Hand-over after the visit to the floor-care brand

They want a robot vacuum cleaner to sell under several retailers' labels, for people in flats who want floors swept daily while they are out. We would build 100,000 a year under contract.

**Use**
- Hard floors and short-pile carpet, with dust, grit and hair. It crosses rug edges and door strips of 4 mm.
- It passes under furniture with 100 mm clearance and measures at most 360 mm across, soft bristles excepted.
- At most 3.5 kg, carried upstairs in one hand.
- At least 0.25 m/s, and 2 hours per charge.
- 500 Pa suction with the inlet shut.
- 350 ml of dust, about 0.15 kg.
- It notices furniture at under 5 N, tells left from right, and doesn't drive off stairs.
- Owners empty it and clear out hair without tools.

**Must fit**
- Rating label: 14.4 V, 24 W.
- Their 24 V, 1 A adapter with a 5.5 x 2.1 mm plug. Recharge within 5 hours.
- Their dock: two sprung contacts 58 mm apart, which touch the underside 36 mm behind the front face. Dock and remote send 38 kHz infrared.
- Household safety to IEC 60335-2-2.

**Trade**
- Spare batteries go by ordinary parcel post, without dangerous-goods paperwork.
- Each retailer wants its own colour on the control face, without new tooling for the body.
- Ex-works price: US$55. They will not move on this.

**Our side**
We have a toolroom, moulding machines from 50 to 650 t, two-shot moulding, pad printing, ultrasonic welding, circuit board lines and final assembly. Regular suppliers cover die casting, turned parts, stampings, springs, rubber, cold heading, extrusion, die cutting, motors, battery packs, cable looms and packaging.

# The design

## What 24 W and 100 mm allow

With a full bin the robot weighs (3.22 + 0.15) x 9.81 = 33 N. Carpet resists with roughly 0.15 of that, about 5 N. The worst cases are a 4 mm strip, a lift by the handle and the whole weight on one wheel.

| Choice | Taken | Rejected, and why |
|---|---|---|
| Lifting grit | Two rollers throw it; a small fan takes fine dust | Suction alone: a 140 x 12 mm mouth at 20 m/s passes 34 l/s. At 500 Pa that is 17 W of air, or over 50 W at a fan efficiency of 0.3 |
| Finding the way | Bumper, infrared pairs, dock receiver | Laser turret: 20 mm on an 85.5 mm top makes 105.5 mm, and it strains the price |
| Battery | Twelve Ni-MH cells | Lithium-ion is lighter, but spares would need dangerous-goods paperwork |
| Roller drive | One motor, one gear case | Two motors add a motor, switch and shunt, against the US$55 |
| Roller mounting | Floating head | Fixed rollers that clear a 4 mm strip hang 4 mm above a hard floor |

## Filling a 320 mm circle

The two drive wheels stand on the centre line, so the robot turns on the spot. Behind them is the bin, between them the roller head, then the battery and a front caster. The cells stand upright in three rows, 45 mm high. The dock pads lie beside the caster, 29 mm either side of centre. Each is 13 mm square, which forgives a few millimetres of docking error.

## Wheels that stay down

Each wheel's 370 motor turns at 5,000 rpm. Three spur stages give 4 x 4 x 3.5 = 56:1, so a 65 mm wheel runs at 89 rpm, or 0.30 m/s.

Motor seat and gearbox are one arm, 57.6 mm from pivot to axle, and the wheel can drop 20 mm. The spring pulls about 14 N at 28.5 mm from the pivot, which gives 14 x 28.5 / 57.6 = 7 N at the tyre. A wheel carries about 12 N, so it stays pressed home on a flat floor and follows when the floor falls away. A finger on the arm stops the drop and works a switch.

At the last mesh the peak torque puts 0.5 N m / 16.8 mm = 30 N on a tooth. Over 4.8 mm of face at module 0.8, with a form factor of 0.3, that is 26 MPa, and acetal yields at about 65 MPa. Steady running at 0.12 N m makes 6 MPa, against a fatigue strength of over 20 MPa.

## Torque, needed against given

The last column assumes 70% through the gears.

| Drive | Needed | Motor x ratio | Left |
|---|---|---|---|
| Wheel | 0.12 N m | 3.8 mN m x 56 | 0.15 N m |
| Rollers | 0.04 N m | 8 mN m x 8 | 0.045 N m |
| Side brush | 0.04 N m | 2.1 mN m x 34.3 | 0.05 N m |
| Fan | 5 mN m | 5.6 mN m, direct | 5.6 mN m |

Rollers and fan have the least in hand, little more than a tenth. Each motor's current is measured, and a stalled motor is switched off.

## A duct joint that moves

The head trails from two trunnions and rides on its guard's skids. At 8 degrees of rise the front of the skids' flat is 5.2 mm up. The outlet behind must stay sealed to the bin throughout, so both faces are cylinders about the trunnions, of 86 and 88.5 mm radius. A 4 mm foam frame fills the 2.5 mm gap at every angle.

The foam presses with about 1,350 mm² x 2 kPa = 2.7 N. With a slip film at friction 0.2 it drags 2.7 x 0.2 x 88.5 = 48 N mm, against about 92 N mm from the head's weight. Without the film the head could stick up.

## Bin, fan and latch

The fan rides in the bin behind the filter, so no second air joint to the robot is needed; two pairs of contacts feed it. The 44 mm impeller has a tip speed of 27.6 m/s at 12,000 rpm. 500 Pa is then 0.55 of density times speed squared, which is plausible for backward-curved blades.

The latch has a 45 degree lead-in, which locks at a friction of about 0.41. PC-ABS on PC-ABS can exceed that, so the latch is acetal.

## Feeling furniture and stairs

The bumper moves 4 mm against two sprung levers, and each lever's tail clears its own light barrier at 2 mm. Each spring pushes about 9.3 N there, on a 12 mm arm against 65.4 mm. Both together give 3.4 N.

Four sensors watch for drops. The foremost are 138 mm ahead of the wheels but only 15 mm ahead of the caster's contact. That is 0.05 s at full speed, so the caster may drop over the edge before the robot stops. So the wheel motors, shorted by their bridges, brake the moment a sensor loses the floor. They must reach over 0.30² / (2 x 0.015) = 3 m/s²; if trials at an edge fail, the caster must move back, which takes battery room. The model below still lacks the side brush's snap fit and, should the buyer not count to the lid, the flap and the larger bin and body that the last table asks for; stairs, dust, hair, the running time on carpet and the uncosted price hold up its release.

## Materials at 100,000 a year

Moulds pay at this volume. Most moulded walls carry 0.6 degrees of draft, and screws form their own threads in moulded bosses.

| Pieces | Material | Process |
|---|---|---|
| Shell, chassis, covers, bumper, bin, trough, wheels | PC-ABS | Moulded; takes knocks |
| Wheel arms, gear cases and their lids | PA6-GF30 | Moulded; holds gear centres |
| Gears, levers, latch, impeller, caster fork | Acetal | Moulded; slides well |
| Caster roller, roller caps, side brush hub | PA6 | Moulded |
| Control panel | Acrylic | Moulded; a new colour needs only new resin |
| Light guide, windows, sensor pods | PC | Moulded |
| Bristle core | PP | Extruded rod, sawn and drilled |
| Tyres, stud strips; beater lengths | Natural rubber; EPDM | Press-moulded |
| Duct seal, gaskets, battery pad | Foam | Die-cut |
| Axles, caster stem | C10C steel | Cold-headed |
| Beater shaft | Stainless steel 304 | Cut wire, drilled |
| Bin contacts; dock pads | Phosphor bronze; brass | Stamped |

Motors, battery, switches, jack, bronze bushes, pins, the caster's O-ring, bristle tufts and screws are bought.

## Looms, assembly and service

The main board lies above the rollers with its plugs along the edges. Sockets of one size carry the same voltages on the same pins, so a swapped plug does no harm. Leads have slack at the wheel pivots, and the ribbons to the top shell lie in loops so that it can be lifted.

The chassis takes the side brush drive, wheel drives, caster and roller head, then the bottom cover. Sensors, bumper and main board follow from above, then the bin and the top shell. Guard, side brush and battery go on last. The owner pulls the bin after pressing its latch, and frees the guard with two spring latches. The caster comes out whole: an O-ring holds its stem above the chassis, and slides through the bore at a pull of about 11 mm x 2 N/mm x 0.5 = 11 N. Starting it takes more, as the bore's 45 degree edge may lock a dry ring at that friction; so the ring is greased, and the pull is to be tested. The battery is behind two screws.

## Check against the brief

| Target | Verdict |
|---|---|
| 100,000 a year | Suits the processes; 4.8 million tuft holes a year need a dedicated drilling machine |
| 360 mm across, 100 mm high | Met: 324 mm over bumper studs and bin grip, 90 mm high |
| 3.5 kg | Met as drawn: 3.22 kg; a larger bin and body may add 3.5 - 3.22 = 0.28 kg at most |
| One-hand carry | Folding handle; 33 N lift to be tested |
| 14.4 V, 24 W | Voltage met; about 1.7 A on carpet is 24.5 W, within the 20% that IEC 60335-1 allows over the label; to be tested |
| 2 hours | To be tested: 3.5 Ah / 1.2 A = 2.9 h, and 3.5 Ah / 1.7 A = 2.06 h on carpet. Cells of 2.2 Ah and the same size would give 1.8 h and 1.3 h, and save 0.12 kg. Carpet leaves only 3% to spare, and nothing once the cells age. Larger cells would take over 5 hours to charge at 1 A, so the current on carpet must fall, unless the buyer, who is still to be asked, counts the 2 hours on hard floor |
| Recharge in 5 hours | To be tested: the charger gives 1 A, so the pack takes 3.5 x 1.4 / 1 A = 4.9 h if the cells need 40% extra charge, and about 12 x 1.5 V x 1 A = 18 W of the adapter's 24 W. At 0.6 A it would take 8.2 h |
| 0.25 m/s | Met at the rated 14.4 V: 0.30 m/s. Near the 11 V cut-off it would fall to about 0.30 x 11 / 14.4 = 0.23 m/s, so the controller ends cleaning at 12 V: 0.30 x 12 / 14.4 = 0.25 m/s, to be tested on carpet, whose drag takes a larger share of the speed at low voltage |
| 4 mm strips | To be tested: the head rises 5.2 mm and a wheel needs 0.19 of its 0.5 N m peak, but the tyre needs a grip of 0.55 |
| 500 Pa | To be tested |
| 350 ml | Missed: about 355 ml to the lid, but only about 100 ml lies below the mouth, and a fill to the lid buries the filter. Does the buyer count to the lid? If not, the mouth must get a flap that keeps a higher fill in, and bin and body must grow, within the 360 mm, until 350 ml leaves part of the filter free; trials must show that the rollers can fill it so high |
| Contact under 5 N, left from right | 3.4 N before friction; to be tested |
| Stairs | To be tested; the caster may drop over the edge before the robot stops, and nothing looks down at the rear, so it may reverse only over floor just crossed |
| Emptying and hair without tools | Met for bin and rollers; to be tested for the caster, whose O-ring should let go by hand where a steel clip would keep the hair in, but whose roller stays on a pressed pin, so that hair there must be picked out beside the fork; missed for the side brush, which is held by a screw. It must become a snap fit that a hand can pull off and a rug edge can't, though the edge tugs at bristles up to 78 mm out and so tilts the hub; its hooks and their hold have to be worked out |
| Adapter, dock, remote | Jack, pad spacing and 38 kHz receivers fit; the pads lie 159.5 - 123.5 = 36 mm behind the bumper's face, and their half width of 6.5 mm covers the 3.5 mm by which the studs stand out; docking to be tested |
| IEC 60335-2-2 | To be tested; the pack has a fuse and thermal cut-out |
| Battery by post | Met by Ni-MH |
| Retailer colours | Met: the panel is a separate moulding, and the key caps are cut from coloured sheet |
| US$55 | Not costed: parts, moulding and assembly must be added up before release; the single roller motor and the simple sensors serve it, while the 3.5 Ah pack costs more than one of 2.2 Ah |

Two more trade-offs remain. The bin can't be rinsed until the fan unit is unscrewed and its two contacts are pulled off. The duct seal may keep only about 0.5 mm of squeeze once latch and trunnions take up their play, so first samples must show that it stays closed.

design.py (build123d, millimetres) builds the pieces and their assembly, and ends with product, the parts list, where each made piece names the folder of its shop programs. Its other words: bodies: what moves as one, the first standing still; joins: how the copies of a body hold; joints: a tree, each at 0 in the pose drawn; stops: copies that meet at the end of a range; couples: gears, screws, belts and cables; followers: pushed along until they touch; rolls: how it runs on the floor; springs: their two ends; cables: drawn only; order: each copy with the way it comes from, and how far; show: about six seconds of the product at work; along: threaded on before the wire is fixed; bends: pressed aside as the other moves; yearly: how many are made in a year; spec: the ratings, loads, sizes and flows of such a product; turn: leaves its place by turning; drives: what moves each axis; tools: tool points with their payload. Part 1 of 4:

FILE: design.py
"""Robot vacuum cleaner, 320 x 90 mm: two sprung drive wheels, a caster, two rollers, a side brush and a bin with its fan.

+y is forward and +x is the robot's right. A bearing is an angle about the centre, from the rear toward the right.
"""

import math
from functools import cache

from build123d import *


# ---------------------------------------------------------------- body
RADIUS, HEIGHT = 160, 90
RIM = 159.5  # radius of shell, bin and bumper where they meet
WALL, THIN, THICK = 2.5, 2, 3
DRAFT = 0.6
LEAN = math.tan(math.radians(DRAFT))
UNDER, SKIRT, FLOOR, SEAM = 12, 15, 17.5, 69  # underside, foot of the skirt, top of the chassis floor, foot of the top rim
FLOOR_R = 152.5
DOME_TOP, DOME_R = 82, 1650
STEP_R, STEP_W, BAND_Z, EDGE_R = 145.5, 4, 74.2, 5
TOWERS = [(s * x, y) for x, y in ((103, -85), (146, -14), (49, 122)) for s in (1, -1)]
TOWER_TOP = 62
COVER_SCREWS = [(s * x, y) for x, y in ((96, -66), (146, 2), (84, 45), (90, 116.5)) for s in (1, -1)]

# Thread-forming screws ST2.9 and ST2.2: pilot, clearance hole, boss
PILOT, CLEAR, BOSS = 2.3, 3.2, 6.2
SMALL_PILOT, SMALL_CLEAR, SMALL_BOSS = 1.75, 2.5, 4.8
PCB, LEAD_HOLE, SHAFT_CHAMFER = 1.6, 1.2, 0.4

# ---------------------------------------------------------------- top
PANEL_TOP, PANEL_T, PANEL_FRONT = 85.5, 1.5, 140
PANEL_SIDE = [(80, 110), (79.6, 70), (78, 35), (74.5, 5), (68, -15), (57, -28.5), (40, -36), (20, -38.6)]
PANEL_REAR = -39.2
PLATEAU = [(0, 140.4, 4), (3.5, 142, 2.9), (7, 143.1, 1.6), (11, 144.1, 0.5), (15, 145, -0.25)]  # spread, front radius, rise over the dome
CEILING = 81.6  # inside of the plateau at the centre
KEY_PITCH, KEY_Y, KEY_D, KEY_RING = 38, -12.5, 20, 1
LAMP_Y, LAMP_D, LAMP_RING = 28.5, 34, 1.5
KEYS = [(k * KEY_PITCH, KEY_Y) for k in (-1, 0, 1)]
RING_PLAY = 0.5  # on the diameter of the panel's holes, which the light guide's four rings enter at once
CAP_T = 1
KEY_BOARD_Z, GUIDE_Z, KEY_SEAT = 76, 80, 82.8  # top of the key board, of the light guide's plate, of the touch springs
KEY_BOARD = (-50, 50, -27, 46)
KEY_POSTS = [(s * x, y) for x, y in ((19, -21), (30, 36)) for s in (1, -1)]
WELL_X, WELL_REAR, WELL_FRONT, WELL_FLOOR, WELL_RIM = 62, (67.3, 62.5), (86.8, 96), 72, 1.5  # y at the ends and in the middle
HANDLE_REAR, HANDLE_FOOT, HANDLE_REST_X = (71.6, 77), 77, 50  # y at the ends and in the middle; its underside; the feet on which it lies
HANDLE_SKIN, HANDLE_LIP, SCOOP_R, SCOOP_DEEP, SCOOP_LONG = 3, 5.5, 60, 1.7, 5.5
WELL_HOLES = [(46.5, 82.5), (-46.5, 82.5)]
HANDLE_PIVOT, HANDLE_SWING, HANDLE_PIN, HANDLE_PIN_L = (42, 75), 45, 3, 12  # y, z
NECK_X, NECK_W, NECK_R, NECK_DEEP = 57.7, 3.6, 34, 7  # the handle's goosenecks
PIN_SCREWS, SADDLE_Z = [(s * 67.2, HANDLE_PIVOT[0]) for s in (1, -1)], HANDLE_PIVOT[1] - HANDLE_PIN / 2 - 0.1
FINGER_WELL, FINGER_FLOOR = (44, 65.5, 91), 66  # half width, rear, front
EYE_Y, EYE_HALF, EYE_LONG, EYE_SEAT, EYE_HOLLOW = 105, 15, 30, 75.5, 2.5  # the infrared receiver's dome
EYE_BOARD_Z, EYE_POSTS = 73.4, [(21, 116), (-21, 116)]
RECEIVERS, RECEIVER_SPACER, RECEIVER_PITCH = [((0, 119), 0), ((4.2, 113.6), -90), ((-4.2, 113.6), 90)], 5.5, 2.54  # place and turn

# ---------------------------------------------------------------- switch recess
SWITCH_AT, SWITCH_W, SWITCH_TOP, SWITCH_DEEP = 64.7, 33, 50, 9
ROCKER_Z, JACK_Z = 26, 41

# ---------------------------------------------------------------- bumper
BUMPER_Y, BUMPER_CORNER, BUMPER_FOOT, BUMPER_TRAVEL, BUMPER_WALL = 8.4, 18, 15.5, 4, 3.2
WINDOW_PITCH, WINDOW_L, WINDOW_H, WINDOW_Z, WINDOW_FLARE = 34.25, 68, 16, 41.5, 36
WINDOWS = [180 + k * WINDOW_PITCH for k in range(-2, 3)]
STUDS, STUD_ARC, STUD_D, STUD_H, STUD_ROWS, STRIP_W, STRIP_T = 37, 160, 7, 3.5, (25, 57.5), 10, 1
FLANGE_Z, FLANGE_T, BUMPER_SWAY = 19, 2.8, 1.6  # sway: how far its ends move sideways at a slanting hit
GUIDES = [(s * x, y) for x, y in ((146.5, 22), (60, 134)) for s in (1, -1)]
LEVER_PIVOT, LEVER_Z, LEVER_T, LEVER_TIP_R = (42, 110), 64, 3, 3
LEVER_SPRING_X, LEVER_SPRING_Y, FLAG_X, BEAM_SCREW_Y, BEAM_AT = (25, 39), 98, 12, 95.5, 10.5
EYES = [(113.5, 144), (WINDOWS[1], 143), (180, 143), (WINDOWS[3], 143), (246.5, 144)]  # obstacle sensors: bearing, radius
CLIFFS = [(120, 147), (166, 142), (194, 142), (240, 147)]  # drop sensors
SENSOR_BOARD, SENSOR_PITCH, EYE_Z, POD_Z, POD_PRISM = (-10, 10, -8.8, 4.5), 13, 41, 24, 30

# ---------------------------------------------------------------- chassis bays
DECK = 61.5
ROLLER_BAY, GEAR_HUMP = (87.8, -51, 40), (-70.5, -29, 17, 62)  # half width, rear, front; inboard face, rear, front, ceiling
BATTERY_BAY, BAY_WALL, BATTERY_CEILING = (53.2, 42, 108), 2.2, 59.5
LEAD_BAY, LEAD_ROOF = (-70, 74.5, 106), 48
CELL, WRAP, BATTERY_H, BATTERY_Y, BATTERY_PAD_T = 23, 0.5, 45, 75, 2  # twelve nested Sub-C cells, 23 x 43, with tabs and end discs in a sleeve
DOOR_SCREWS, DOOR_FOOT, DOOR_FLOOR = [(58.5, 70.5), (-58.5, 70.5)], 11, 13
RIB, RIB_TOP, RING_RIB = 1.6, 28, 112
FLOOR_RIBS, FRONT_RIBS = [(-85, 120), (-74, 114), (-48, 138)], [(84, -104), (94, -110), (104, -100)]  # y, and the x at which each ends
MAIN_BOARD, MAIN_BOARD_Z = (-63, 63, -52, 44.5), 64.5
BOARD_POSTS = [(s * x, y) for x, y in ((44, -47), (58, -10), (48.5, 41)) for s in (1, -1)]
ROLLER_LEAD, BATTERY_PLUG, PLUG_BODY = (72, 4), (-62, 100), (5.2, 3)  # half sizes of the panel connector
PLUG_INSET = {2: 6.5, 2.5: 7.8}  # from the board's edge to the pins of a side-entry JST PH or XH socket
# Sockets of the main board: the edge (as the angle in which the mouth looks), the place along it, pins, pitch.
# Those of one size have the same voltages on the same pins, so a swapped plug does no harm.
PLUGS = {
    "fan": (0, -43, 2, 2.5), "roller": (0, 0, 2, 2.5), "brush": (90, 38, 2, 2.5), "battery": (90, -38.5, 3, 2.5), "rocker": (0, -22, 4, 2.5),
    "jack": (0, -34, 2, 2), "dock": (90, -20, 2, 2), "receiver": (90, 6, 3, 2), "bumper": (90, 18, 4, 2),
    "right sensors": (0, 30.5, 5, 2), "front sensors": (90, -7, 5, 2), "left sensors": (180, 30.5, 5, 2),
    "right wheel": (0, 14.5, 7, 2), "left wheel": (180, 14.5, 7, 2),
}
KEY_PLUG, KEY_BOARD_PLUG, RECEIVER_PLUG, SENSOR_PLUG, ENCODER_PLUG = (-24, -45), (8, -20), (0, 123), (0, -6.2), (0, 15.6)
PAD_AT, PAD_SIZE, PAD_T, PAD_FLANGE, BLADE = (29, 123.5), 13, 0.5, 3.5, (4.8, 10)  # a 4.8 x 0.5 blade for a push-on terminal, and its height
BLADE_AT, TERMINAL_Z = (PAD_AT[0], PAD_AT[1] - PAD_SIZE / 2 - PAD_FLANGE), SKIRT + BLADE[1] - 7.2
CASTER_Y, CASTER_POCKET, CASTER_ROOF, CASTER_TOP, CASTER_TRAIL, CASTER_D, CASTER_W = 129, 19.2, 31.5, 50, 6, 25, 12
CASTER_OPENING = 40  # in the bottom cover, for the roller to swing in

# ---------------------------------------------------------------- gears and motors
FINE, COARSE, PINION, SHIFT = 0.6, 0.8, 12, 0.3  # modules, teeth and profile shift of a pinion
BACKLASH = 0.08  # taken off each tooth, in modules
GEAR_PIN, GEAR_BORE, PINION_W = 2, 2.2, 4
PIN_SEAT, PIN_STEADY, SHAFT_GRIP = GEAR_PIN - 0.02, GEAR_PIN + 0.04, 0.04  # a pin is pressed into the case and steadied by the lid
SMALL_CAN, SMALL_CAN_L, SMALL_SCREWS, SMALL_SHAFT = 24.4, 30.8, 17, 2  # 370 motor, two M3
LARGE_CAN, ROLLER_CAN_L, FAN_CAN_L, LARGE_SCREWS, LARGE_SHAFT = 27.7, 37.8, 32.6, 16, 2.3  # 385 and 365 motors, two M2.5

# ---------------------------------------------------------------- wheel drives, 56:1
WHEEL_D, WHEEL_W, WHEEL_X, HUB_R, LUGS, LUG_H = 65, 17, 118, 28.5, 26, 1.8
AXLE_Z = WHEEL_D / 2
WHEEL_TEETH = (48, 48, 42)
STAGES = [m * (PINION + z) / 2 for m, z in zip((FINE, FINE, COARSE), WHEEL_TEETH)]
GEAR_1, GEAR_2, ARM = STAGES[0], STAGES[0] + STAGES[1], sum(STAGES)  # from the pivot
ARM_X, ARM_DEEP, ARM_NOSE, ARM_WAIST, ARM_TAIL = 95, 17, 14.4, 17.6, 20.3
PIN_FLOOR, ARM_PIN_L = 1, 18
ARM_SCREWS = [(-10.6, 0), (45, 16.3), (45, -16.3)]
SLEEVE_D, STUB_D = 27.8, 8
WHEEL_DROP = 20
ARM_SWING = math.degrees(math.asin(WHEEL_DROP / ARM))
FINGER_X, FINGER_TOP, SPRING_EYE, SPRING_X, SPRING_POST_Y = -4, 27.3, (-1.5, 28.5), 110, -5
AXLE_D, BUSH_D, BUSH_L, BUSH_AT, GEAR_HEX, WHEEL_HEX, AXLE_END = 6, 9, 4, (3.2, 16.2), 6, 5, 35
MODULE_PLAN = [(92.3, -37.5), (139.5, -37.5), (139.5, 39.5), (118.5, 39.5), (118.5, 75.2), (92.3, 75.2)]
MODULE_CORNERS, MODULE_WALL, SHELF, LUG_T = (3.5, 3.5, 3.5, 3.5, 6.5, 3.5), 2.2, 55.5, 2.5
ARCH_X = 114.7  # the hood's wall between spring and tyre
MODULE_SCREWS = [(101, -41.5), (143.5, -27), (122.7, 43.7)]
SWITCH_X, SWITCH_HOLES, BUTTON_OUT, BUTTON_PRESS = 99, 6.5, 2.2, 1.3
MAGNET_D, MAGNET_T, MAGNET_GAP, HALL_R = 14, 2, 1.8, 5.3  # the encoder's magnet turns over its Hall switch

# ---------------------------------------------------------------- roller head, 8:1
HEAD_X, HEAD_END, HEAD_REAR, HEAD_FOOT, DUCT_TOP = -73, 82.5, -51.2, 10.8, 43
HEAD_PIVOT, HEAD_DROP, HEAD_RISE, TRUNNION_D, TRUNNION_END = (33.5, 27), 2.5, 8, 6, 90.1  # y, z; the head trails from here and rides on its skids
HEAD_STOP_Y = (-25, -38)  # where it meets the bottom cover, and the deck
# The trough's back and the bin's apron are cylinders about that pivot, so the seal between them keeps its squeeze as the head floats.
BACK_R, APRON_R = 86, 88.5
SEAL_X, SEAL_ARC, SEAL_W, SEAL_T = 73, (-8.5, 12.5), 4, 4  # half width; its edges, in degrees above the pivot; width of its bars; free thickness
BRISTLE_AT, BRISTLE_D, BEATER_AT, BEATER_D, ROLLER_MOTOR_AT = (-5, 19), 38, (-36, 12.2), 24, (23, 43)  # y, z
CORE_D, CORE_L, CORE_SOCKET, CORE_START = 18, 145.5, (8, 7), 4.5
BAR_PITCH, BAR_W, BAR_GAP, BAR_TOP = 34, 2.4, 4.2, 9  # the guard's bars run between the groups of tufts and the lengths of the beater
BARS, BAYS = ([HEAD_X + CORE_START + CORE_L / 2 + (k - (count - 1) / 2) * BAR_PITCH for k in range(count)] for count in (3, 4))
TUFT_D, TUFT_DEEP, TUFT_PITCH, TUFT_TWIST = 2.5, 5, 10, 15
TUFTS = [((k // 3 - 1.5) * BAR_PITCH + (k % 3 - 1) * TUFT_PITCH, 90 * row + TUFT_TWIST * min(k, 11 - k)) for row in range(4) for k in range(12)]  # along, angle
BEATER_SHAFT, PEG, SOCKET_HUB, END_BUSH = 4, 4.5, 9, 7
CORE_PIN, BEATER_PIN, CROSS_PIN_AT = 2, 1.5, 3.5  # knurled cross pins, and their distance from a cap's flange
REDUCER_TEETH, IDLER_TEETH, BRISTLE_TEETH, BEATER_TEETH, IDLER_ANGLE = (48, 15), 40, 30, 20, 80
CASE_DEEP, CASE_SCREWS = 11.5, [(21.2, 17), (-26, 45.5)]  # y, z
GUARD_FRONT, GUARD_HEEL, GUARD_HOOK_Z = 20.4, HEAD_REAR + 2.2, (13, 15)
SKID = [(GUARD_FRONT, 9.2), (-2, 0), (-10, 0), (-30, 3), (-48.6, 4), (HEAD_REAR, 8)]  # the guard's underside: y, z
SNAPS, SNAP_W, SNAP_T, SNAP_BEND, SNAP_BARB = BAYS[::3], 14, 1.4, (21.9, 25.8), 0.6  # the guard's two spring latches
CATCH_Y, CATCH_Z, COVER_EDGE = 25.9, (17.5, 20), 27

# ---------------------------------------------------------------- side brush, 34:1
BRUSH_AT, BRUSH_R, BRUSH_ANGLE, BRUSH_Z, BRUSH_ARM, BRUSH_ROOT, BRUSH_TUFTS = (100, 92), 78, -38, 10.8, 13, 3.6, 2
BRUSH_TEETH, BRUSH_TRAIN, BRUSH_CASE_TOP, BRUSH_SEAT = 39, (160, 165, 270), 31.4, 34.6
BRUSH_SCREWS = [(86, 81), (60.5, 113.8), (99, 108)]

# ---------------------------------------------------------------- bin and fan
BIN_X, BIN_FRONT, BIN_CHORD, BIN_BACK, BIN_TOP, BIN_WALL, LID_Z = 82.5, -54.7, -109, -94, 68.6, 2.2, 66.6
WING_CORNER = 2.9
RAIL_X, PARTITION_Y = 79.3, -126
MOUTH, FILTER_WINDOW = (70, 28, 40), (30, 20, 60)  # half width, bottom, top
APRON_X, APRON_TOP, APRON_T, APRON_GROOVE = 75, 58.4, 1.4, 50  # half width, top; a blade of that thickness from that height on
LIP_Y, LIP_Z, LIP_T = -56, (1.2, 17.7), 1  # the floor lip's front face, its foot and top
FILTER, GASKET_T, GASKET_GAP = (72, 52, 9), 3, 2
HOOK_X, CONTACT_X, CONTACT_Y, CONTACT_Z, CONTACT_T = 88.5, 100, -99, 44, 0.3
FAN_X, FAN_FRONT, FAN_Z, FAN_PLATE, IMPELLER_D, INLET_D, BLADES = 44, -96.1, 41.7, -112.3, 44, 26, 9
FAN_TOWERS, FAN_FEET = [(31, -141), (-31, -141)], [(31, -124), (-31, -124)]
VENT_COLUMNS, VENT_ROWS, VENT_Z, VENT_PITCH, VENT_H = ((1.1, 17.8), (20.2, 37)), 6, 25, 3.2, 1.5
POCKET_X, POCKET_Z, LATCH_Y, LATCH_TOP, LATCH_FOOT, LATCH_TRAVEL, TOOTH_TOP = 15, 52, -146, 60.5, 51, 3, 70.7
POCKET_ARCH, LATCH_RIB_X = 50, 12.5
LATCH_SPRING_Y, LATCH_SEAT = -152, 42
BIN_PULL = 70


# ================================================================ features
def polar(radius, bearing):
    return radius * math.sin(math.radians(bearing)), -radius * math.cos(math.radians(bearing))


def toward(point, distance, angle):
    return point[0] + distance * math.cos(math.radians(angle)), point[1] + distance * math.sin(math.radians(angle))


def heading(a, b):
    return math.degrees(math.atan2(b[1] - a[1], b[0] - a[0]))


def between(a, reach_a, b, reach_b):
    """The point at those distances from a and b, to the left of the line from a to b."""
    span = math.dist(a, b)
    return toward(a, reach_a, heading(a, b) + math.degrees(math.acos((reach_a**2 + span**2 - reach_b**2) / (2 * reach_a * span))))


def around(bearing, radius=0, z=0):
    """A place on that bearing whose +y looks outward."""
    return Rot(0, 0, bearing - 180) * Pos(0, radius, z)


def facing(bearing, radius, z):
    """A place on that bearing whose +z looks outward and whose +y is up."""
    return Plane((*polar(radius, bearing), z), polar(1, bearing + 90), polar(1, bearing)).location


def both_sides(points):
    return [(side * x, y) for side in (1, -1) for x, y in points]


def level(z):
    return Plane.XY.offset(z)


def with_draft(prism, base, amount, angle):
    sides = [face for face in prism.faces() if abs(face.normal_at().Z) < 0.5]
    return prism.draft(sides, Plane((0, 0, base), z_dir=(0, 0, math.copysign(1, amount))), angle) if angle else prism


def drafted(amount, mode=Mode.ADD, angle=DRAFT):
    """Extrudes the last sketch along z; its walls lean in by the draft."""
    prisms = extrude(amount=amount, dir=(0, 0, 1), mode=Mode.PRIVATE)
    box = prisms.bounding_box()
    add([with_draft(prism, box.min.Z if amount > 0 else box.max.Z, amount, angle) for prism in prisms.solids()], mode=mode)


def slab(x0, x1, y0, y1, z0, z1, angle=DRAFT):
    """A box that has these sizes at z0 and narrows toward z1."""
    box = Solid.make_box(abs(x1 - x0), abs(y1 - y0), abs(z1 - z0), Plane((min(x0, x1), min(y0, y1), min(z0, z1))))
    return with_draft(box, z0, z1 - z0, angle)


def block(*sizes, mode=Mode.ADD, angle=DRAFT):
    add(slab(*sizes, angle), mode=mode)


def posts(points, d, z0, z1, mode=Mode.ADD, angle=DRAFT):
    """Round bosses, d across at z0, that narrow toward z1."""
    high, planes = abs(z1 - z0), [Plane((x, y, z0), (1, 0, 0), (0, 0, math.copysign(1, z1 - z0))) for x, y in points]
    tip = d / 2 - high * math.tan(math.radians(angle))
    add([Solid.make_cone(d / 2, tip, high, at) if angle else Solid.make_cylinder(d / 2, high, at) for at in planes], mode=mode)


def discs(points, d, z0, z1):
    posts(points, d, z0, z1, angle=0)


def holes(points, d, z0, z1):
    posts(points, d, z0, z1, Mode.SUBTRACT, 0)


def pilots(points, d, mouth, end):
    """Drafted holes for screws, d across at half their depth."""
    posts(points, d + abs(end - mouth) * LEAN, mouth, end, Mode.SUBTRACT)


def lead_ins(points, d, z, way, size=0.4):
    """Chamfers the mouths of holes at z; way is the side on which the material lies."""
    posts(points, d + 2 * size, z, z + way * (size + 0.1), Mode.SUBTRACT, 45)


def countersinks(points, z, way, deep):
    """Seats for ISO 7050 ST2.9 heads, flush with the face at z."""
    holes(points, 5.7, z, z + way * 0.2)
    posts(points, 5.7, z + way * 0.2, z + way * 1.6, Mode.SUBTRACT, 45)
    holes(points, CLEAR, z, z + way * deep)


def rod(d, start, end):
    way = Vector(end) - Vector(start)
    return Solid.make_cylinder(d / 2, way.length, Plane(start, z_dir=way))


def sideways(outline, x0, x1):
    """A side view (y, z), drawn from x0 to x1."""
    return Solid.extrude((Plane.YZ.offset(x0) * outline).face(), (x1 - x0, 0, 0))


def polygon(*corners):
    return Face(Wire.make_polygon(corners))


def band(circles, grow=0):
    """The outline of a belt drawn tight round circles (x, y, radius)."""
    circles, run = [(x, y, r + grow) for x, y, r in circles], []
    for a in range(360):
        outermost = max(circles, key=lambda c: c[0] * math.cos(math.radians(a + 0.5)) + c[1] * math.sin(math.radians(a + 0.5)) + c[2])
        if [outermost] != run[-1:]:
            run.append(outermost)
    pairs = [(a, b) for a, b in zip(run, run[1:] + run[:1]) if a != b]
    leave = [heading(a, b) - math.degrees(math.acos((a[2] - b[2]) / math.dist(a[:2], b[:2]))) for a, b in pairs]
    edges = []
    for k, (a, b) in enumerate(pairs):
        sweep = (leave[k] - leave[k - 1]) % 360
        edges.append(Edge.make_three_point_arc(*(toward(a, a[2], leave[k - 1] + sweep * f) for f in (0, 0.5, 1))))
        edges.append(Edge.make_line(toward(a, a[2], leave[k]), toward(b, b[2], leave[k])))
    return Face(Wire(edges))


@cache
def teeth(module, count, shift=0):
    """A 20 degree involute spur gear's outline, with a tooth on +x."""
    pressure, pitch = math.radians(20), module * count / 2
    base, root, tip = pitch * math.cos(pressure), pitch - module * (1.25 - shift), pitch + module * (min(1 + shift, 1.2))
    involute = lambda angle: math.tan(angle) - angle
    half = (math.pi / 2 + 2 * shift * math.tan(pressure) - BACKLASH) / count + involute(pressure)
    point = lambda r, k, side: toward((0, 0), r, 360 * k / count + side * math.degrees(half - involute(math.acos(min(base / r, 1)))))
    start, edges = max(base, root), []
    flank = (start, (start + tip) / 2, tip)
    for k in range(count):
        edges.append(Edge.make_three_point_arc(*(point(r, k, -1) for r in flank)))
        edges.append(Edge.make_line(point(tip, k, -1), point(tip, k, 1)))
        edges.append(Edge.make_three_point_arc(*(point(r, k, 1) for r in flank[::-1])))
        gap = [point(start, k, 1), *([point(root, k, 1), point(root, k + 1, -1)] if root < base else []), point(start, k + 1, -1)]
        edges += [Edge.make_line(a, b) for a, b in zip(gap, gap[1:])]
    return Face(Wire(edges))


def toothed(module, count, shift, z0, z1):
    extrude(Pos(0, 0, z0) * teeth(module, count, shift), amount=z1 - z0, dir=(0, 0, 1))


def meshing(at, count, angle, mate_at, mate_count):
    """The angle at which a gear stands in mesh with one whose angle is known."""
    line = heading(at, mate_at)
    return line + 180 - (180 - count * (line - angle)) / mate_count


CENTRE = [(0, 0)]


# ================================================================ top shell and what it carries
def dome_z(radius, top=DOME_TOP):
    """The height of the sphere, concentric with the dome, whose crown is at top."""
    return DOME_TOP - DOME_R + math.sqrt((DOME_R + top - DOME_TOP) ** 2 - radius**2)


@cache
def under_dome(top):
    """All that lies under that sphere."""
    with BuildPart() as body:
        with BuildSketch(Plane.YZ):
            with BuildLine():
                ThreePointArc(*((-r, dome_z(r, top)) for r in (0, 80, RADIUS)))
                Polyline((-RADIUS, dome_z(RADIUS, top)), (-RADIUS, 50), (0, 50), (0, top))
            make_face()
        revolve(axis=Axis.Z)
    return body.part


def shield(grow, front, height):
    """The panel's outline, spread by grow; height gives z for a radius."""
    side = Edge.make_spline([*PANEL_SIDE, (0, PANEL_REAR), *((-x, y) for x, y in PANEL_SIDE[::-1])])
    corner_x = PANEL_SIDE[0][0] + grow
    spread = [side.position_at(k / 24) + side.tangent_at(k / 24).cross(Vector(0, 0, -1)) * grow for k in range(1, 24)]
    rear = [(corner_x, math.sqrt(front**2 - corner_x**2)), *((p.X, p.Y) for p in spread), (-corner_x, math.sqrt(front**2 - corner_x**2))]
    points = [(x, y, height(math.hypot(x, y))) for x, y in rear]
    return Wire([Edge.make_spline(points, parameters=list(range(25))), Edge.make_three_point_arc(points[-1], (0, front, height(front)), points[0])])


def plateau(sunk, top):
    """The raised field under the panel, blended into the dome."""
    rows = [shield(grow, front, lambda r: dome_z(r, DOME_TOP + rise - sunk)) for grow, front, rise in PLATEAU]
    lid, foot = shield(*PLATEAU[0][:2], lambda r: 95), shield(*PLATEAU[-1][:2], lambda r: 60)
    skins = [Shell.make_loft(rows), Shell.make_loft([lid, rows[0]], True), Shell.make_loft([rows[-1], foot], True)]
    return Solid(Shell([Face(lid), Face(foot), *(face for skin in skins for face in skin.faces())])) & under_dome(top)


def well_outline(grow=0, rear=WELL_REAR):
    with BuildSketch() as outline:
        with BuildLine():
            back = ThreePointArc((-WELL_X - grow, rear[0] - grow), (0, rear[1] - grow), (WELL_X + grow, rear[0] - grow))
            front = ThreePointArc((WELL_X + grow, WELL_FRONT[0] + grow), (0, WELL_FRONT[1] + grow), (-WELL_X - grow, WELL_FRONT[0] + grow))
            Line(back @ 1, front @ 0)
            Line(front @ 1, back @ 0)
        make_face()
        fillet(outline.vertices(), max(2 + grow, 0.5))
    return outline.sketch


EYE_BACK_R = (EYE_HALF**2 + EYE_HOLLOW**2) / (2 * EYE_HOLLOW)
EYE_BACK_Y = EYE_Y + EYE_HOLLOW - EYE_BACK_R


def eye_outline(grow=0):
    """The receiver's plan: a hollow back, two flanks and a round nose."""
    half, nose, back = EYE_HALF + grow, EYE_LONG - 8, EYE_BACK_R - grow
    corner = EYE_BACK_Y + math.sqrt(back**2 - half**2)
    with BuildSketch() as outline:
        with BuildLine():
            tip = CenterArc((0, EYE_Y + nose), 8 + grow, 32, 116)
            right = TangentArc(tip @ 0, (half, corner), tangent=-(tip % 0))
            left = TangentArc(tip @ 1, (-half, corner), tangent=tip % 1)
            ThreePointArc(left @ 1, (0, EYE_BACK_Y + back), right @ 1)
        make_face()
    return outline.sketch


def panel_outline(play):
    with BuildSketch() as outline:
        add(Face(shield(play, PANEL_FRONT + play, lambda r: 0)))
        add(well_outline(WELL_RIM + 0.15 - play), mode=Mode.SUBTRACT)
        add(eye_outline(WELL_RIM + 0.15 - play), mode=Mode.SUBTRACT)
    return outline.sketch


def front_opening(y, top):
    """The side view of the bumper's place in the skirt, drawn right across."""
    with BuildPart() as opening:
        with BuildSketch(Plane.YZ) as side:
            Polygon((y - (top - SKIRT) * LEAN, SKIRT), (220, SKIRT), (220, top), (y, top), align=None)
            fillet(side.vertices().group_by(Axis.Y)[-1].sort_by(Axis.X)[0], BUMPER_CORNER)
        extrude(amount=220, both=True)
    return opening.part


def skirt_openings():
    """For the bumper, the bin and the switch plate."""
    recess = around(SWITCH_AT) * slab(-SWITCH_W / 2 - 0.4, SWITCH_W / 2 + 0.4, 140, 175, SKIRT, SWITCH_TOP)
    return [front_opening(BUMPER_Y, SEAM), slab(-220, 220, -220, BIN_CHORD + 1, SKIRT, SEAM), recess]


def pin_saddles():
    """Slots, open below, in which the handle's pins bear."""
    (y, z), r = HANDLE_PIVOT, HANDLE_PIN / 2 + 0.1
    return [sideways(band([(y, z, r), (y, z - 12, r + 0.2)]), side * (NECK_X - HANDLE_PIN_L / 2), side * (NECK_X + HANDLE_PIN_L / 2 + 0.3)) for side in (1, -1)]


def neck_slots():
    """Through the floor and the rear wall of the well, long enough to thread the goosenecks in; their tops stop the raised handle."""
    (y, z), half = HANDLE_PIVOT, NECK_W / 2 + 0.35
    return [slab(side * NECK_X - half, side * NECK_X + half, WELL_REAR[1] - 1, y + NECK_R + NECK_DEEP, WELL_FLOOR - WALL - 1, z + NECK_DEEP / 2) for side in (1, -1)]


def finger_well(wall):
    """Room for the fingers under the raised handle"""
    half, rear, front = FINGER_WELL
    return slab(-half - wall, half + wall, rear - wall, front + wall, WELL_FLOOR, FINGER_FLOOR - wall, 20)


def eye_opening():
    with BuildPart() as opening:
        with BuildSketch(level(EYE_SEAT)):
            add(eye_outline(0.1))
        drafted(8)
    return opening.part


@cache
def make_top_shell():
    ceiling = lambda r: dome_z(r, DOME_TOP - THICK)
    with BuildPart() as shell:
        with BuildSketch(Plane.YZ):
            with BuildLine():
                crown = ThreePointArc(*((-r, dome_z(r)) for r in (0, 80, STEP_R)))
                brow = TangentArc(crown @ 1, (-STEP_R - STEP_W / 2, BAND_Z + 0.6), tangent=crown % 1)
                cove = TangentArc(brow @ 1, (-STEP_R - STEP_W, BAND_Z), tangent=brow % 1)
                ledge = Line(cove @ 1, (EDGE_R - RIM, BAND_Z - 0.1))
                edge = RadiusArc(ledge @ 1, (-RIM, SEAM + 0.1), -EDGE_R)
                Polyline(edge @ 1, (-RADIUS, SKIRT), (0, SKIRT), (0, DOME_TOP))
            make_face()
        revolve(axis=Axis.Z)
        add(plateau(0, PANEL_TOP))
        with BuildSketch(Plane.YZ):
            with BuildLine():
                crown = ThreePointArc(*((-r, ceiling(r)) for r in (0, 80, STEP_R)))
                ledge = Polyline(crown @ 1, (-STEP_R - 2, BAND_Z - WALL), (EDGE_R - RIM, BAND_Z - WALL))
                edge = RadiusArc(ledge @ 1, (WALL - RIM, SEAM + 0.1), WALL - EDGE_R - 0.1)
                Polyline(edge @ 1, (WALL - RADIUS, SKIRT), (0, SKIRT), (0, DOME_TOP - THICK))
            make_face()
        revolve(axis=Axis.Z, mode=Mode.SUBTRACT)
        add(plateau(THICK, CEILING), mode=Mode.SUBTRACT)
        add(skirt_openings(), mode=Mode.SUBTRACT)
        # seat for the panel
        seat = extrude(Pos(0, 0, 70) * panel_outline(0.15), amount=20, dir=(0, 0, 1), mode=Mode.PRIVATE)
        add(seat - under_dome(PANEL_TOP - PANEL_T), mode=Mode.SUBTRACT)
        # handle well, receiver collar and screw bosses hang from the roof
        with BuildPart(mode=Mode.PRIVATE) as hanging:
            with BuildSketch(level(PANEL_TOP)):
                add(well_outline(WALL))
            drafted(WELL_FLOOR - WALL - PANEL_TOP)
            add(finger_well(THIN))
            for side in (1, -1):
                for near, far in ((-NECK_W / 2 - 0.2, -NECK_W / 2 - 3), (NECK_W / 2 + 0.2, HANDLE_PIN_L / 2 + 1.5)):
                    block(side * (NECK_X + near), side * (NECK_X + far), HANDLE_PIVOT[0] - 3.8, HANDLE_PIVOT[0] + 3.8, PANEL_TOP, SADDLE_Z)
            posts(PIN_SCREWS, BOSS + 0.2, PANEL_TOP, SADDLE_Z)
            with BuildSketch(level(PANEL_TOP)):
                add(eye_outline(THIN))
            drafted(EYE_SEAT - PANEL_TOP)
            posts(TOWERS[4:], BOSS + 0.4, PANEL_TOP, TOWER_TOP)
            posts(EYE_POSTS, SMALL_BOSS + 0.3, PANEL_TOP, EYE_BOARD_Z)
            posts(KEY_POSTS, SMALL_BOSS + 0.2, PANEL_TOP, KEY_BOARD_Z)
            discs(KEY_POSTS, 7, GUIDE_Z, PANEL_TOP)
        add(hanging.part & under_dome(CEILING + 1))
        posts(TOWERS[:2], BOSS + 0.3, ceiling(math.hypot(*TOWERS[0])) + 1, TOWER_TOP)
        posts(TOWERS[2:4], BOSS + 0.3, BAND_Z - 0.7, TOWER_TOP)
        pilots(TOWERS, PILOT, TOWER_TOP, BAND_Z - WALL)
        pilots(PIN_SCREWS, PILOT, SADDLE_Z, SADDLE_Z + 7.1)
        pilots(KEY_POSTS, SMALL_PILOT, KEY_BOARD_Z, CEILING)
        pilots(EYE_POSTS, SMALL_PILOT, EYE_BOARD_Z, EYE_BOARD_Z + 5.45)
        # the bin's catch, two ribs that keep the bin down, and a rib that stiffens the dome
        with BuildSketch(level(ceiling(RING_RIB) + 1)):
            SlotArc(CenterArc((0, 0), RING_RIB, 152, 236, mode=Mode.PRIVATE), RIB)
        drafted(-5)
        block(-9, 9, LATCH_Y - 5.2, LATCH_Y - 3.2, BAND_Z - 1.5, SEAM)
        for side in (1, -1):
            block(side * 70, side * 71.6, -104, -70, ceiling(100) + 0.5, SEAM)
        with BuildSketch(level(HEIGHT)):
            add(well_outline(0.08))
        drafted(WELL_FLOOR - HEIGHT, Mode.SUBTRACT)
        add(finger_well(0), mode=Mode.SUBTRACT)
        add(pin_saddles() + neck_slots(), mode=Mode.SUBTRACT)
        holes(WELL_HOLES, 2.2, FINGER_FLOOR - THIN, WELL_FLOOR)
        add(eye_opening(), mode=Mode.SUBTRACT)
        holes(KEYS, KEY_D + 0.4, GUIDE_Z, HEIGHT)
        holes([(0, LAMP_Y)], LAMP_D + 0.4, GUIDE_Z, HEIGHT)
    return shell.part


def make_panel():
    with BuildPart() as panel:
        with BuildSketch(level(70)):
            add(panel_outline(0))
            with Locations(*KEYS):
                Circle((KEY_D + RING_PLAY) / 2, mode=Mode.SUBTRACT)
            with Locations((0, LAMP_Y)):
                Circle((LAMP_D + RING_PLAY) / 2, mode=Mode.SUBTRACT)
        extrude(amount=20)
        add(under_dome(PANEL_TOP), mode=Mode.INTERSECT)
        add(under_dome(PANEL_TOP - PANEL_T + 0.05), mode=Mode.SUBTRACT)
    return panel.part


def ring_top(at):
    return round(dome_z(math.hypot(*at), PANEL_TOP) + 0.15, 1)


def make_light_guide():
    """Carries the light of the key board's LEDs up to four rings, and bears the key caps."""
    with BuildPart() as guide:
        with BuildSketch(level(GUIDE_Z - 1.5)):
            add(band([*((x, y, KEY_D / 2 + 2) for x, y in KEYS), (0, LAMP_Y, LAMP_D / 2 + 2), *((x, y, 5) for x, y in KEY_POSTS)]))
        extrude(amount=1.5)
        posts(KEY_POSTS, 7.9, GUIDE_Z - 1, KEY_BOARD_Z, angle=2)
        for at, d, ring in [*((key, KEY_D, KEY_RING) for key in KEYS), ((0, LAMP_Y), LAMP_D, LAMP_RING)]:
            posts([at], d + 0.1, GUIDE_Z, ring_top(at))
            holes([at], d - 2 * ring - 0.1, ring_top(at) - CAP_T, HEIGHT)
            posts([at], d - 3.2, GUIDE_Z - 1.5, KEY_SEAT, Mode.SUBTRACT, 2)
        posts(KEYS, 6.4, KEY_SEAT, KEY_SEAT - 1)  # seats of the touch springs
        posts(KEY_POSTS, SMALL_BOSS + 0.6, GUIDE_Z, KEY_BOARD_Z, Mode.SUBTRACT, 2)
    return guide.part


def make_key_cap(d=KEY_D - 2 * KEY_RING - 0.3):
    with BuildPart() as cap:
        discs(CENTRE, d, 0, CAP_T)
    return cap.part


def make_lamp_cap():
    return make_key_cap(LAMP_D - 2 * LAMP_RING - 0.3)


def neck_outline():
    """A gooseneck from the side: an arc about the pivot, and a leg that lies level when the handle is up"""
    (y, z), half, inside = HANDLE_PIVOT, NECK_DEEP / 2, NECK_R - NECK_DEEP
    with BuildSketch() as outline:
        with BuildLine():
            outer = CenterArc(HANDLE_PIVOT, NECK_R, 0, -HANDLE_SWING - math.degrees(math.asin(half / NECK_R)))
            inner = CenterArc(HANDLE_PIVOT, inside, 0, -HANDLE_SWING + math.degrees(math.asin(half / inside)))
            eye = CenterArc(HANDLE_PIVOT, half, 90 - HANDLE_SWING, 180)
            Line(inner @ 1, eye @ 0)
            Line(eye @ 1, outer @ 1)
            Polyline(outer @ 0, (y + NECK_R + 5, HANDLE_FOOT), (y + inside, HANDLE_FOOT), inner @ 0)
        make_face()
        for corner, radius in ((outer @ 1, 5), (inner @ 1, 1.5)):
            fillet(outline.vertices().sort_by_distance(corner)[0], radius)
    return outline.sketch


def neck_blade(side):
    """The drafted sheet out of which a gooseneck is cut."""
    return slab(side * NECK_X - NECK_W / 2, side * NECK_X + NECK_W / 2, 0, RADIUS, HANDLE_PIVOT[1] + NECK_DEEP / 2, 0)


def handle_hollows():
    """Between the goosenecks: the room under the rear lip, and the channel ahead of the rib."""
    rib = [y + HANDLE_LIP for y in HANDLE_REAR]
    with BuildPart() as hollows:
        with BuildSketch(level(HANDLE_FOOT)):
            add(well_outline(-0.2, WELL_REAR))
            add(well_outline(0, rib), mode=Mode.SUBTRACT)
            add(well_outline(-2.6, [y - 0.4 for y in rib]))
            Rectangle(2 * NECK_X - NECK_W - 1, 300, mode=Mode.INTERSECT)
        drafted(10)
        add(under_dome(PANEL_TOP + 0.3 - HANDLE_SKIN), mode=Mode.INTERSECT)
    return hollows.solids()


def make_handle():
    """It lies flush in its well. Two goosenecks lift it clear of the top, so that a hand goes round the bar."""
    root, edge = HANDLE_PIVOT[0] + NECK_R - NECK_DEEP, WELL_FRONT[1] - 0.4
    with BuildPart() as handle:
        with BuildSketch(level(HANDLE_FOOT)):
            add(well_outline(-0.4, HANDLE_REAR))
        drafted(10)
        add(under_dome(PANEL_TOP + 0.3), mode=Mode.INTERSECT)
        fillet(handle.faces().sort_by(Axis.Z)[-1].edges(), 1)
        add(handle_hollows(), mode=Mode.SUBTRACT)
        for side in (1, -1):
            add(sideways(neck_outline(), -RADIUS, RADIUS) & neck_blade(side))
            block(side * NECK_X - NECK_W / 2, side * NECK_X + NECK_W / 2, root, root + NECK_DEEP, HANDLE_FOOT, HANDLE_FOOT + 4.5)
            add(rod(HANDLE_PIN - 0.02, (side * (NECK_X - NECK_W), *HANDLE_PIVOT), (side * (NECK_X + NECK_W), *HANDLE_PIVOT)), mode=Mode.SUBTRACT)
            block(side * HANDLE_REST_X - 1.2, side * HANDLE_REST_X + 1.2, HANDLE_REAR[1] - 2.8, HANDLE_REAR[1] + 3, HANDLE_FOOT + 4.5, WELL_FLOOR)
        # the shallow scoop for a fingertip
        start, end = (Vector(0, y, dome_z(y, PANEL_TOP + 0.3) - deep) for y, deep in ((edge - SCOOP_LONG, 0), (edge, SCOOP_DEEP)))
        lift = Vector(1, 0, 0).cross(end - start).normalized() * SCOOP_R
        add(rod(2 * SCOOP_R, start * 2 - end + lift, end * 2 - start + lift), mode=Mode.SUBTRACT)
    return handle.part


def eye_body(inset):
    axis_z, r, long = HEIGHT - 17.7, 17.8 - inset, 34.5 - inset
    with BuildPart() as body:
        with BuildSketch(level(EYE_BOARD_Z)):
            add(eye_outline(-0.1 - inset))
        drafted(20, angle=1.5)
        with BuildSketch(level(axis_z)):
            with Locations((0, EYE_Y)):
                Ellipse(r, long)
            split(bisect_by=Plane.YZ)
        revolve(axis=Axis((0, 0, axis_z), (0, 1, 0)), revolution_arc=-180, mode=Mode.INTERSECT)
        posts([(0, EYE_BACK_Y)], 2 * (EYE_BACK_R + inset - 0.4), PANEL_TOP - 4, HEIGHT + 1, Mode.SUBTRACT, -22)  # the back leans forward
    return body.part


def make_receiver_dome():
    with BuildPart() as dome:
        add(eye_body(0))
        with BuildSketch(level(EYE_BOARD_Z)):
            add(eye_outline(1.5))
        drafted(EYE_SEAT - EYE_BOARD_Z, angle=2)
        add(eye_body(1.5), mode=Mode.SUBTRACT)
    return dome.part


# ================================================================ switch plate
def make_switch_plate():
    """z = 0 is the floor of the recess, y the height above the ground."""
    half, top, back = SWITCH_W / 2, SWITCH_TOP - 0.2, RIM - SWITCH_DEEP
    with BuildPart() as plate:
        block(-half, half, SKIRT, top, 0, SWITCH_DEEP + 1)
        add(rod(2 * RIM, (0, 0, -back), (0, SEAM, -back)), mode=Mode.INTERSECT)
        block(-half - 3.5, half + 3.5, SKIRT, top, -1.6, 0, angle=0)  # tongues for the chassis posts
        block(1.1 - half, half - 1.1, SKIRT + 1.1, top - 1.1, SWITCH_DEEP + 1, 0, mode=Mode.SUBTRACT, angle=2)
        with BuildSketch():
            with Locations((0, ROCKER_Z)):
                Rectangle(19.1, 12.8)  # cut-out for a 21 x 15 snap-in rocker
            with Locations((0, JACK_Z)):
                Rectangle(11.1, 9.1)  # cut-out for a snap-in jack
        extrude(amount=-2, mode=Mode.SUBTRACT)
    return plate.part


# ================================================================ bumper
def bumper_inside(z):
    return RIM - BUMPER_WALL + (z - FLANGE_Z) * LEAN


def bumper_room():
    with BuildPart() as room:
        posts(CENTRE, 2 * bumper_inside(SEAM + 30), SEAM + 30, FLANGE_Z)
        discs(CENTRE, 2 * (RIM - WALL), 0, FLANGE_Z)
    return room.part


def bumper_outline():
    return front_opening(BUMPER_Y + BUMPER_TRAVEL + 0.3, SEAM - 0.4)


def strip_section(play):
    with BuildSketch(Plane.XZ) as section:
        with Locations((RIM - STRIP_T, 0)):
            Rectangle(STRIP_T + play, STRIP_W + play, align=(Align.MIN, Align.CENTER))
    return section.sketch.face()


def window_opening():
    """Its ends flare, so that one slide draws three windows"""
    with BuildPart() as opening:
        for depth in (-3, 8):
            with BuildSketch(level(depth - 6)):
                SlotOverall(WINDOW_L + 2 * depth * math.tan(math.radians(WINDOW_FLARE)), WINDOW_H + depth / 20)
        loft(ruled=True)
    return opening.part

@cache
def make_bumper():
    end = BUMPER_Y + BUMPER_TRAVEL
    with BuildPart() as bumper:
        discs(CENTRE, 2 * RIM, BUMPER_FOOT, SEAM)
        add(bumper_room(), mode=Mode.SUBTRACT)
        for side in (1, -1):  # roots of the tongues
            block(side * (RIM - 5.6), side * (RIM - 1.5), end - 2, end + 3.4, FLANGE_Z, SEAM - BUMPER_CORNER - 2)
        add(bumper_outline(), mode=Mode.INTERSECT)
        for z in STUD_ROWS:
            groove = Solid.revolve(Pos(0, 0, z) * strip_section(0.3), 180, Axis.Z)
            add(groove & slab(-RADIUS, RADIUS, polar(RIM - STRIP_T, 178 - STUD_ARC / 2)[1], RADIUS, 0, HEIGHT, 0), mode=Mode.SUBTRACT)
        add([facing(at, RIM, WINDOW_Z) * window_opening() for at in WINDOWS], mode=Mode.SUBTRACT)
        # the flange: two slots guide it in front, and two notches stop its ends but let them sway
        (end_x, end_y), (front_x, front_y), post = GUIDES[0], GUIDES[2], BOSS / 2 + 0.12
        with BuildSketch(level(FLANGE_Z)):
            Circle(RIM - 1)
            Circle(FLOOR_R + 2, mode=Mode.SUBTRACT)
            for side in (1, -1):
                add(band([(side * front_x, front_y, 5.8), (side * front_x, front_y + BUMPER_TRAVEL, 5.8), (side * (front_x + 4), front_y + 3, 5.9)]))
                with Locations((side * (end_x + 6.5), end_y + BUMPER_TRAVEL / 2)):
                    RectangleRounded(20, BUMPER_TRAVEL + 16, 2)
            Circle(RIM - 1, mode=Mode.INTERSECT)
            with Locations((0, end + 0.3)):
                Rectangle(2 * RADIUS, RADIUS, align=(Align.CENTER, Align.MIN), mode=Mode.INTERSECT)
            with Locations(*both_sides([(front_x, front_y + BUMPER_TRAVEL / 2)])):
                SlotCenterToCenter(BUMPER_TRAVEL - 0.2, 2 * post, rotation=90, mode=Mode.SUBTRACT)
            for side in (1, -1):
                corners = ((0, 0.1), (BUMPER_SWAY, BUMPER_TRAVEL - 0.1), (-8, BUMPER_TRAVEL - 0.1), (-8, 0.1))
                add(band([(side * (end_x + x), end_y + y, post) for x, y in corners]), mode=Mode.SUBTRACT)
        extrude(amount=FLANGE_T)
        # tongues that close the gaps to the skirt
        for side in (1, -1):
            block(side * (RIM - 6.4), side * (RIM - 4.4), end - 8, end + 3, FLANGE_Z, SEAM - BUMPER_CORNER)
    return bumper.part


def curved_pane(inner, outer):
    with BuildPart() as pane:
        with BuildSketch(Plane.XZ):
            with Locations((0, -RIM)):
                Circle(outer)
                Circle(inner, mode=Mode.SUBTRACT)
        extrude(amount=WINDOW_H, both=True)
    return pane.part


WINDOW_SEAT = bumper_inside(WINDOW_Z - WINDOW_H / 2 - 2)


def window_layer(longer, higher, inner, outer):
    with BuildPart() as layer:
        with BuildSketch(level(-12)):
            SlotOverall(WINDOW_L + longer, WINDOW_H + higher)
        extrude(amount=15)
        add(curved_pane(inner, outer), mode=Mode.INTERSECT)
    return layer.part


def window_hollow():
    return window_layer(-4.4, -3.9, WINDOW_SEAT - THIN, RIM - 0.3 - THIN)


def make_bumper_window():
    """z = 0 is the bumper's face at the window's middle."""
    with BuildPart() as window:
        add(window_layer(4, 4, WINDOW_SEAT - 1.2, WINDOW_SEAT))
        add(window_layer(-0.8, -0.3, WINDOW_SEAT - 0.6, RIM - 0.3))
        add(window_hollow(), mode=Mode.SUBTRACT)
    return window.part


def make_stud_strip():
    with BuildPart() as strip:
        add(Rot(0, 0, 88.1 - STUD_ARC / 2) * Solid.revolve(strip_section(0), STUD_ARC + 3.8, Axis.Z))
        with Locations(*(facing(180 + STUD_ARC * (k / (STUDS - 1) - 0.5), RIM - 0.3, 0) for k in range(STUDS))):
            Cone(STUD_D / 2 + 0.2, STUD_D / 2 - 0.8, STUD_H + 0.3, align=(Align.CENTER, Align.CENTER, Align.MIN))
    return strip.part


LEVER_ARM = math.sqrt((bumper_inside(LEVER_Z - LEVER_T / 2) - LEVER_TIP_R) ** 2 - LEVER_PIVOT[1] ** 2) - LEVER_PIVOT[0]
LEVER_SWING = math.degrees(BUMPER_TRAVEL / LEVER_ARM)


def make_right_lever():
    """Its tip bears on the bumper's right half, and its tail leaves the light barrier at half the travel. The pivot is the origin"""
    tail = FLAG_X - LEVER_PIVOT[0]
    edge = BEAM_SCREW_Y + BEAM_AT - LEVER_PIVOT[1] + tail * math.radians(LEVER_SWING) / 2
    seat = (LEVER_SPRING_X[1] - LEVER_PIVOT[0], LEVER_SPRING_Y - LEVER_PIVOT[1])
    with BuildPart() as lever:
        with BuildSketch():
            add(band([(0, 0, 5.6), (LEVER_ARM, 0, LEVER_TIP_R)]))
            add(band([(0, 0, 4.4), (tail, edge + 2.5, 2.5)]))
            add(band([(0, 0, -seat[0]), (0, seat[1] - 2.5, -seat[0])]))
            Circle(BOSS / 2 + 0.15, mode=Mode.SUBTRACT)
        extrude(amount=LEVER_T / 2, both=True)
        add(rod(2.8, (*seat, 0), (seat[0] - 2.5, seat[1], 0)))
    return lever.part


def mirrored(piece, plane=Plane.YZ):
    with BuildPart() as other:
        mirror(piece, about=plane)
    return other.part


def make_left_lever():
    return mirrored(make_right_lever())


def make_sensor_pod():
    """Two infrared-clear wells, whose floors are prisms that make the beams cross at the ground; z = 0 bears the board"""
    wells, bore, foot = both_sides([(SENSOR_PITCH / 2, 0)]), 4.6, UNDER + 0.3 - POD_Z
    with BuildPart() as pod:
        with BuildSketch():
            SlotCenterToCenter(SENSOR_PITCH, 7.6)
            Circle(SMALL_CLEAR / 2, mode=Mode.SUBTRACT)
        extrude(amount=-THIN)
        posts(wells, 6.8, -THIN, foot)
        for side in (1, -1):
            with BuildPart(mode=Mode.SUBTRACT):
                posts([(side * SENSOR_PITCH / 2, 0)], bore, 0, foot)
                split(bisect_by=Plane((side * (SENSOR_PITCH + bore) / 2, 0, foot + 0.9), z_dir=(side * math.tan(math.radians(POD_PRISM)), 0, 1)))
    return pod.part


# ================================================================ chassis
def module_outline(grow=0):
    with BuildSketch() as outline:
        Polygon(*MODULE_PLAN, align=None)
        for corner, radius in zip(MODULE_PLAN, MODULE_CORNERS):
            fillet(outline.vertices().sort_by_distance(corner)[0], radius)
        if grow:
            offset(amount=grow)
    return outline.sketch


def wheel_openings():
    right = module_outline(-MODULE_WALL).face()
    return [right, right.mirror(Plane.YZ)]


def pod_wells():
    return [tuple((around(*at) * Pos(side * SENSOR_PITCH / 2, 0)).position)[:2] for at in CLIFFS for side in (1, -1)]


def bin_doorway():
    """The way from the roller bay to the bin, under the deck's rear edge."""
    return slab(-BIN_X - 0.5, BIN_X + 0.5, ROLLER_BAY[1] - WALL - 0.5, 0, SKIRT, DECK - WALL)


def trunnion_seats():
    """Notches in the roller bay's side walls, which two posts of the bottom cover close."""
    (y, z), r, end = HEAD_PIVOT, TRUNNION_D / 2 + 0.25, TRUNNION_END + 0.4
    return sideways(band([(y, z, r), (y, 0, r + 0.3)]), -RADIUS, RADIUS) & slab(-end, end, 0, RADIUS, SKIRT, DECK)
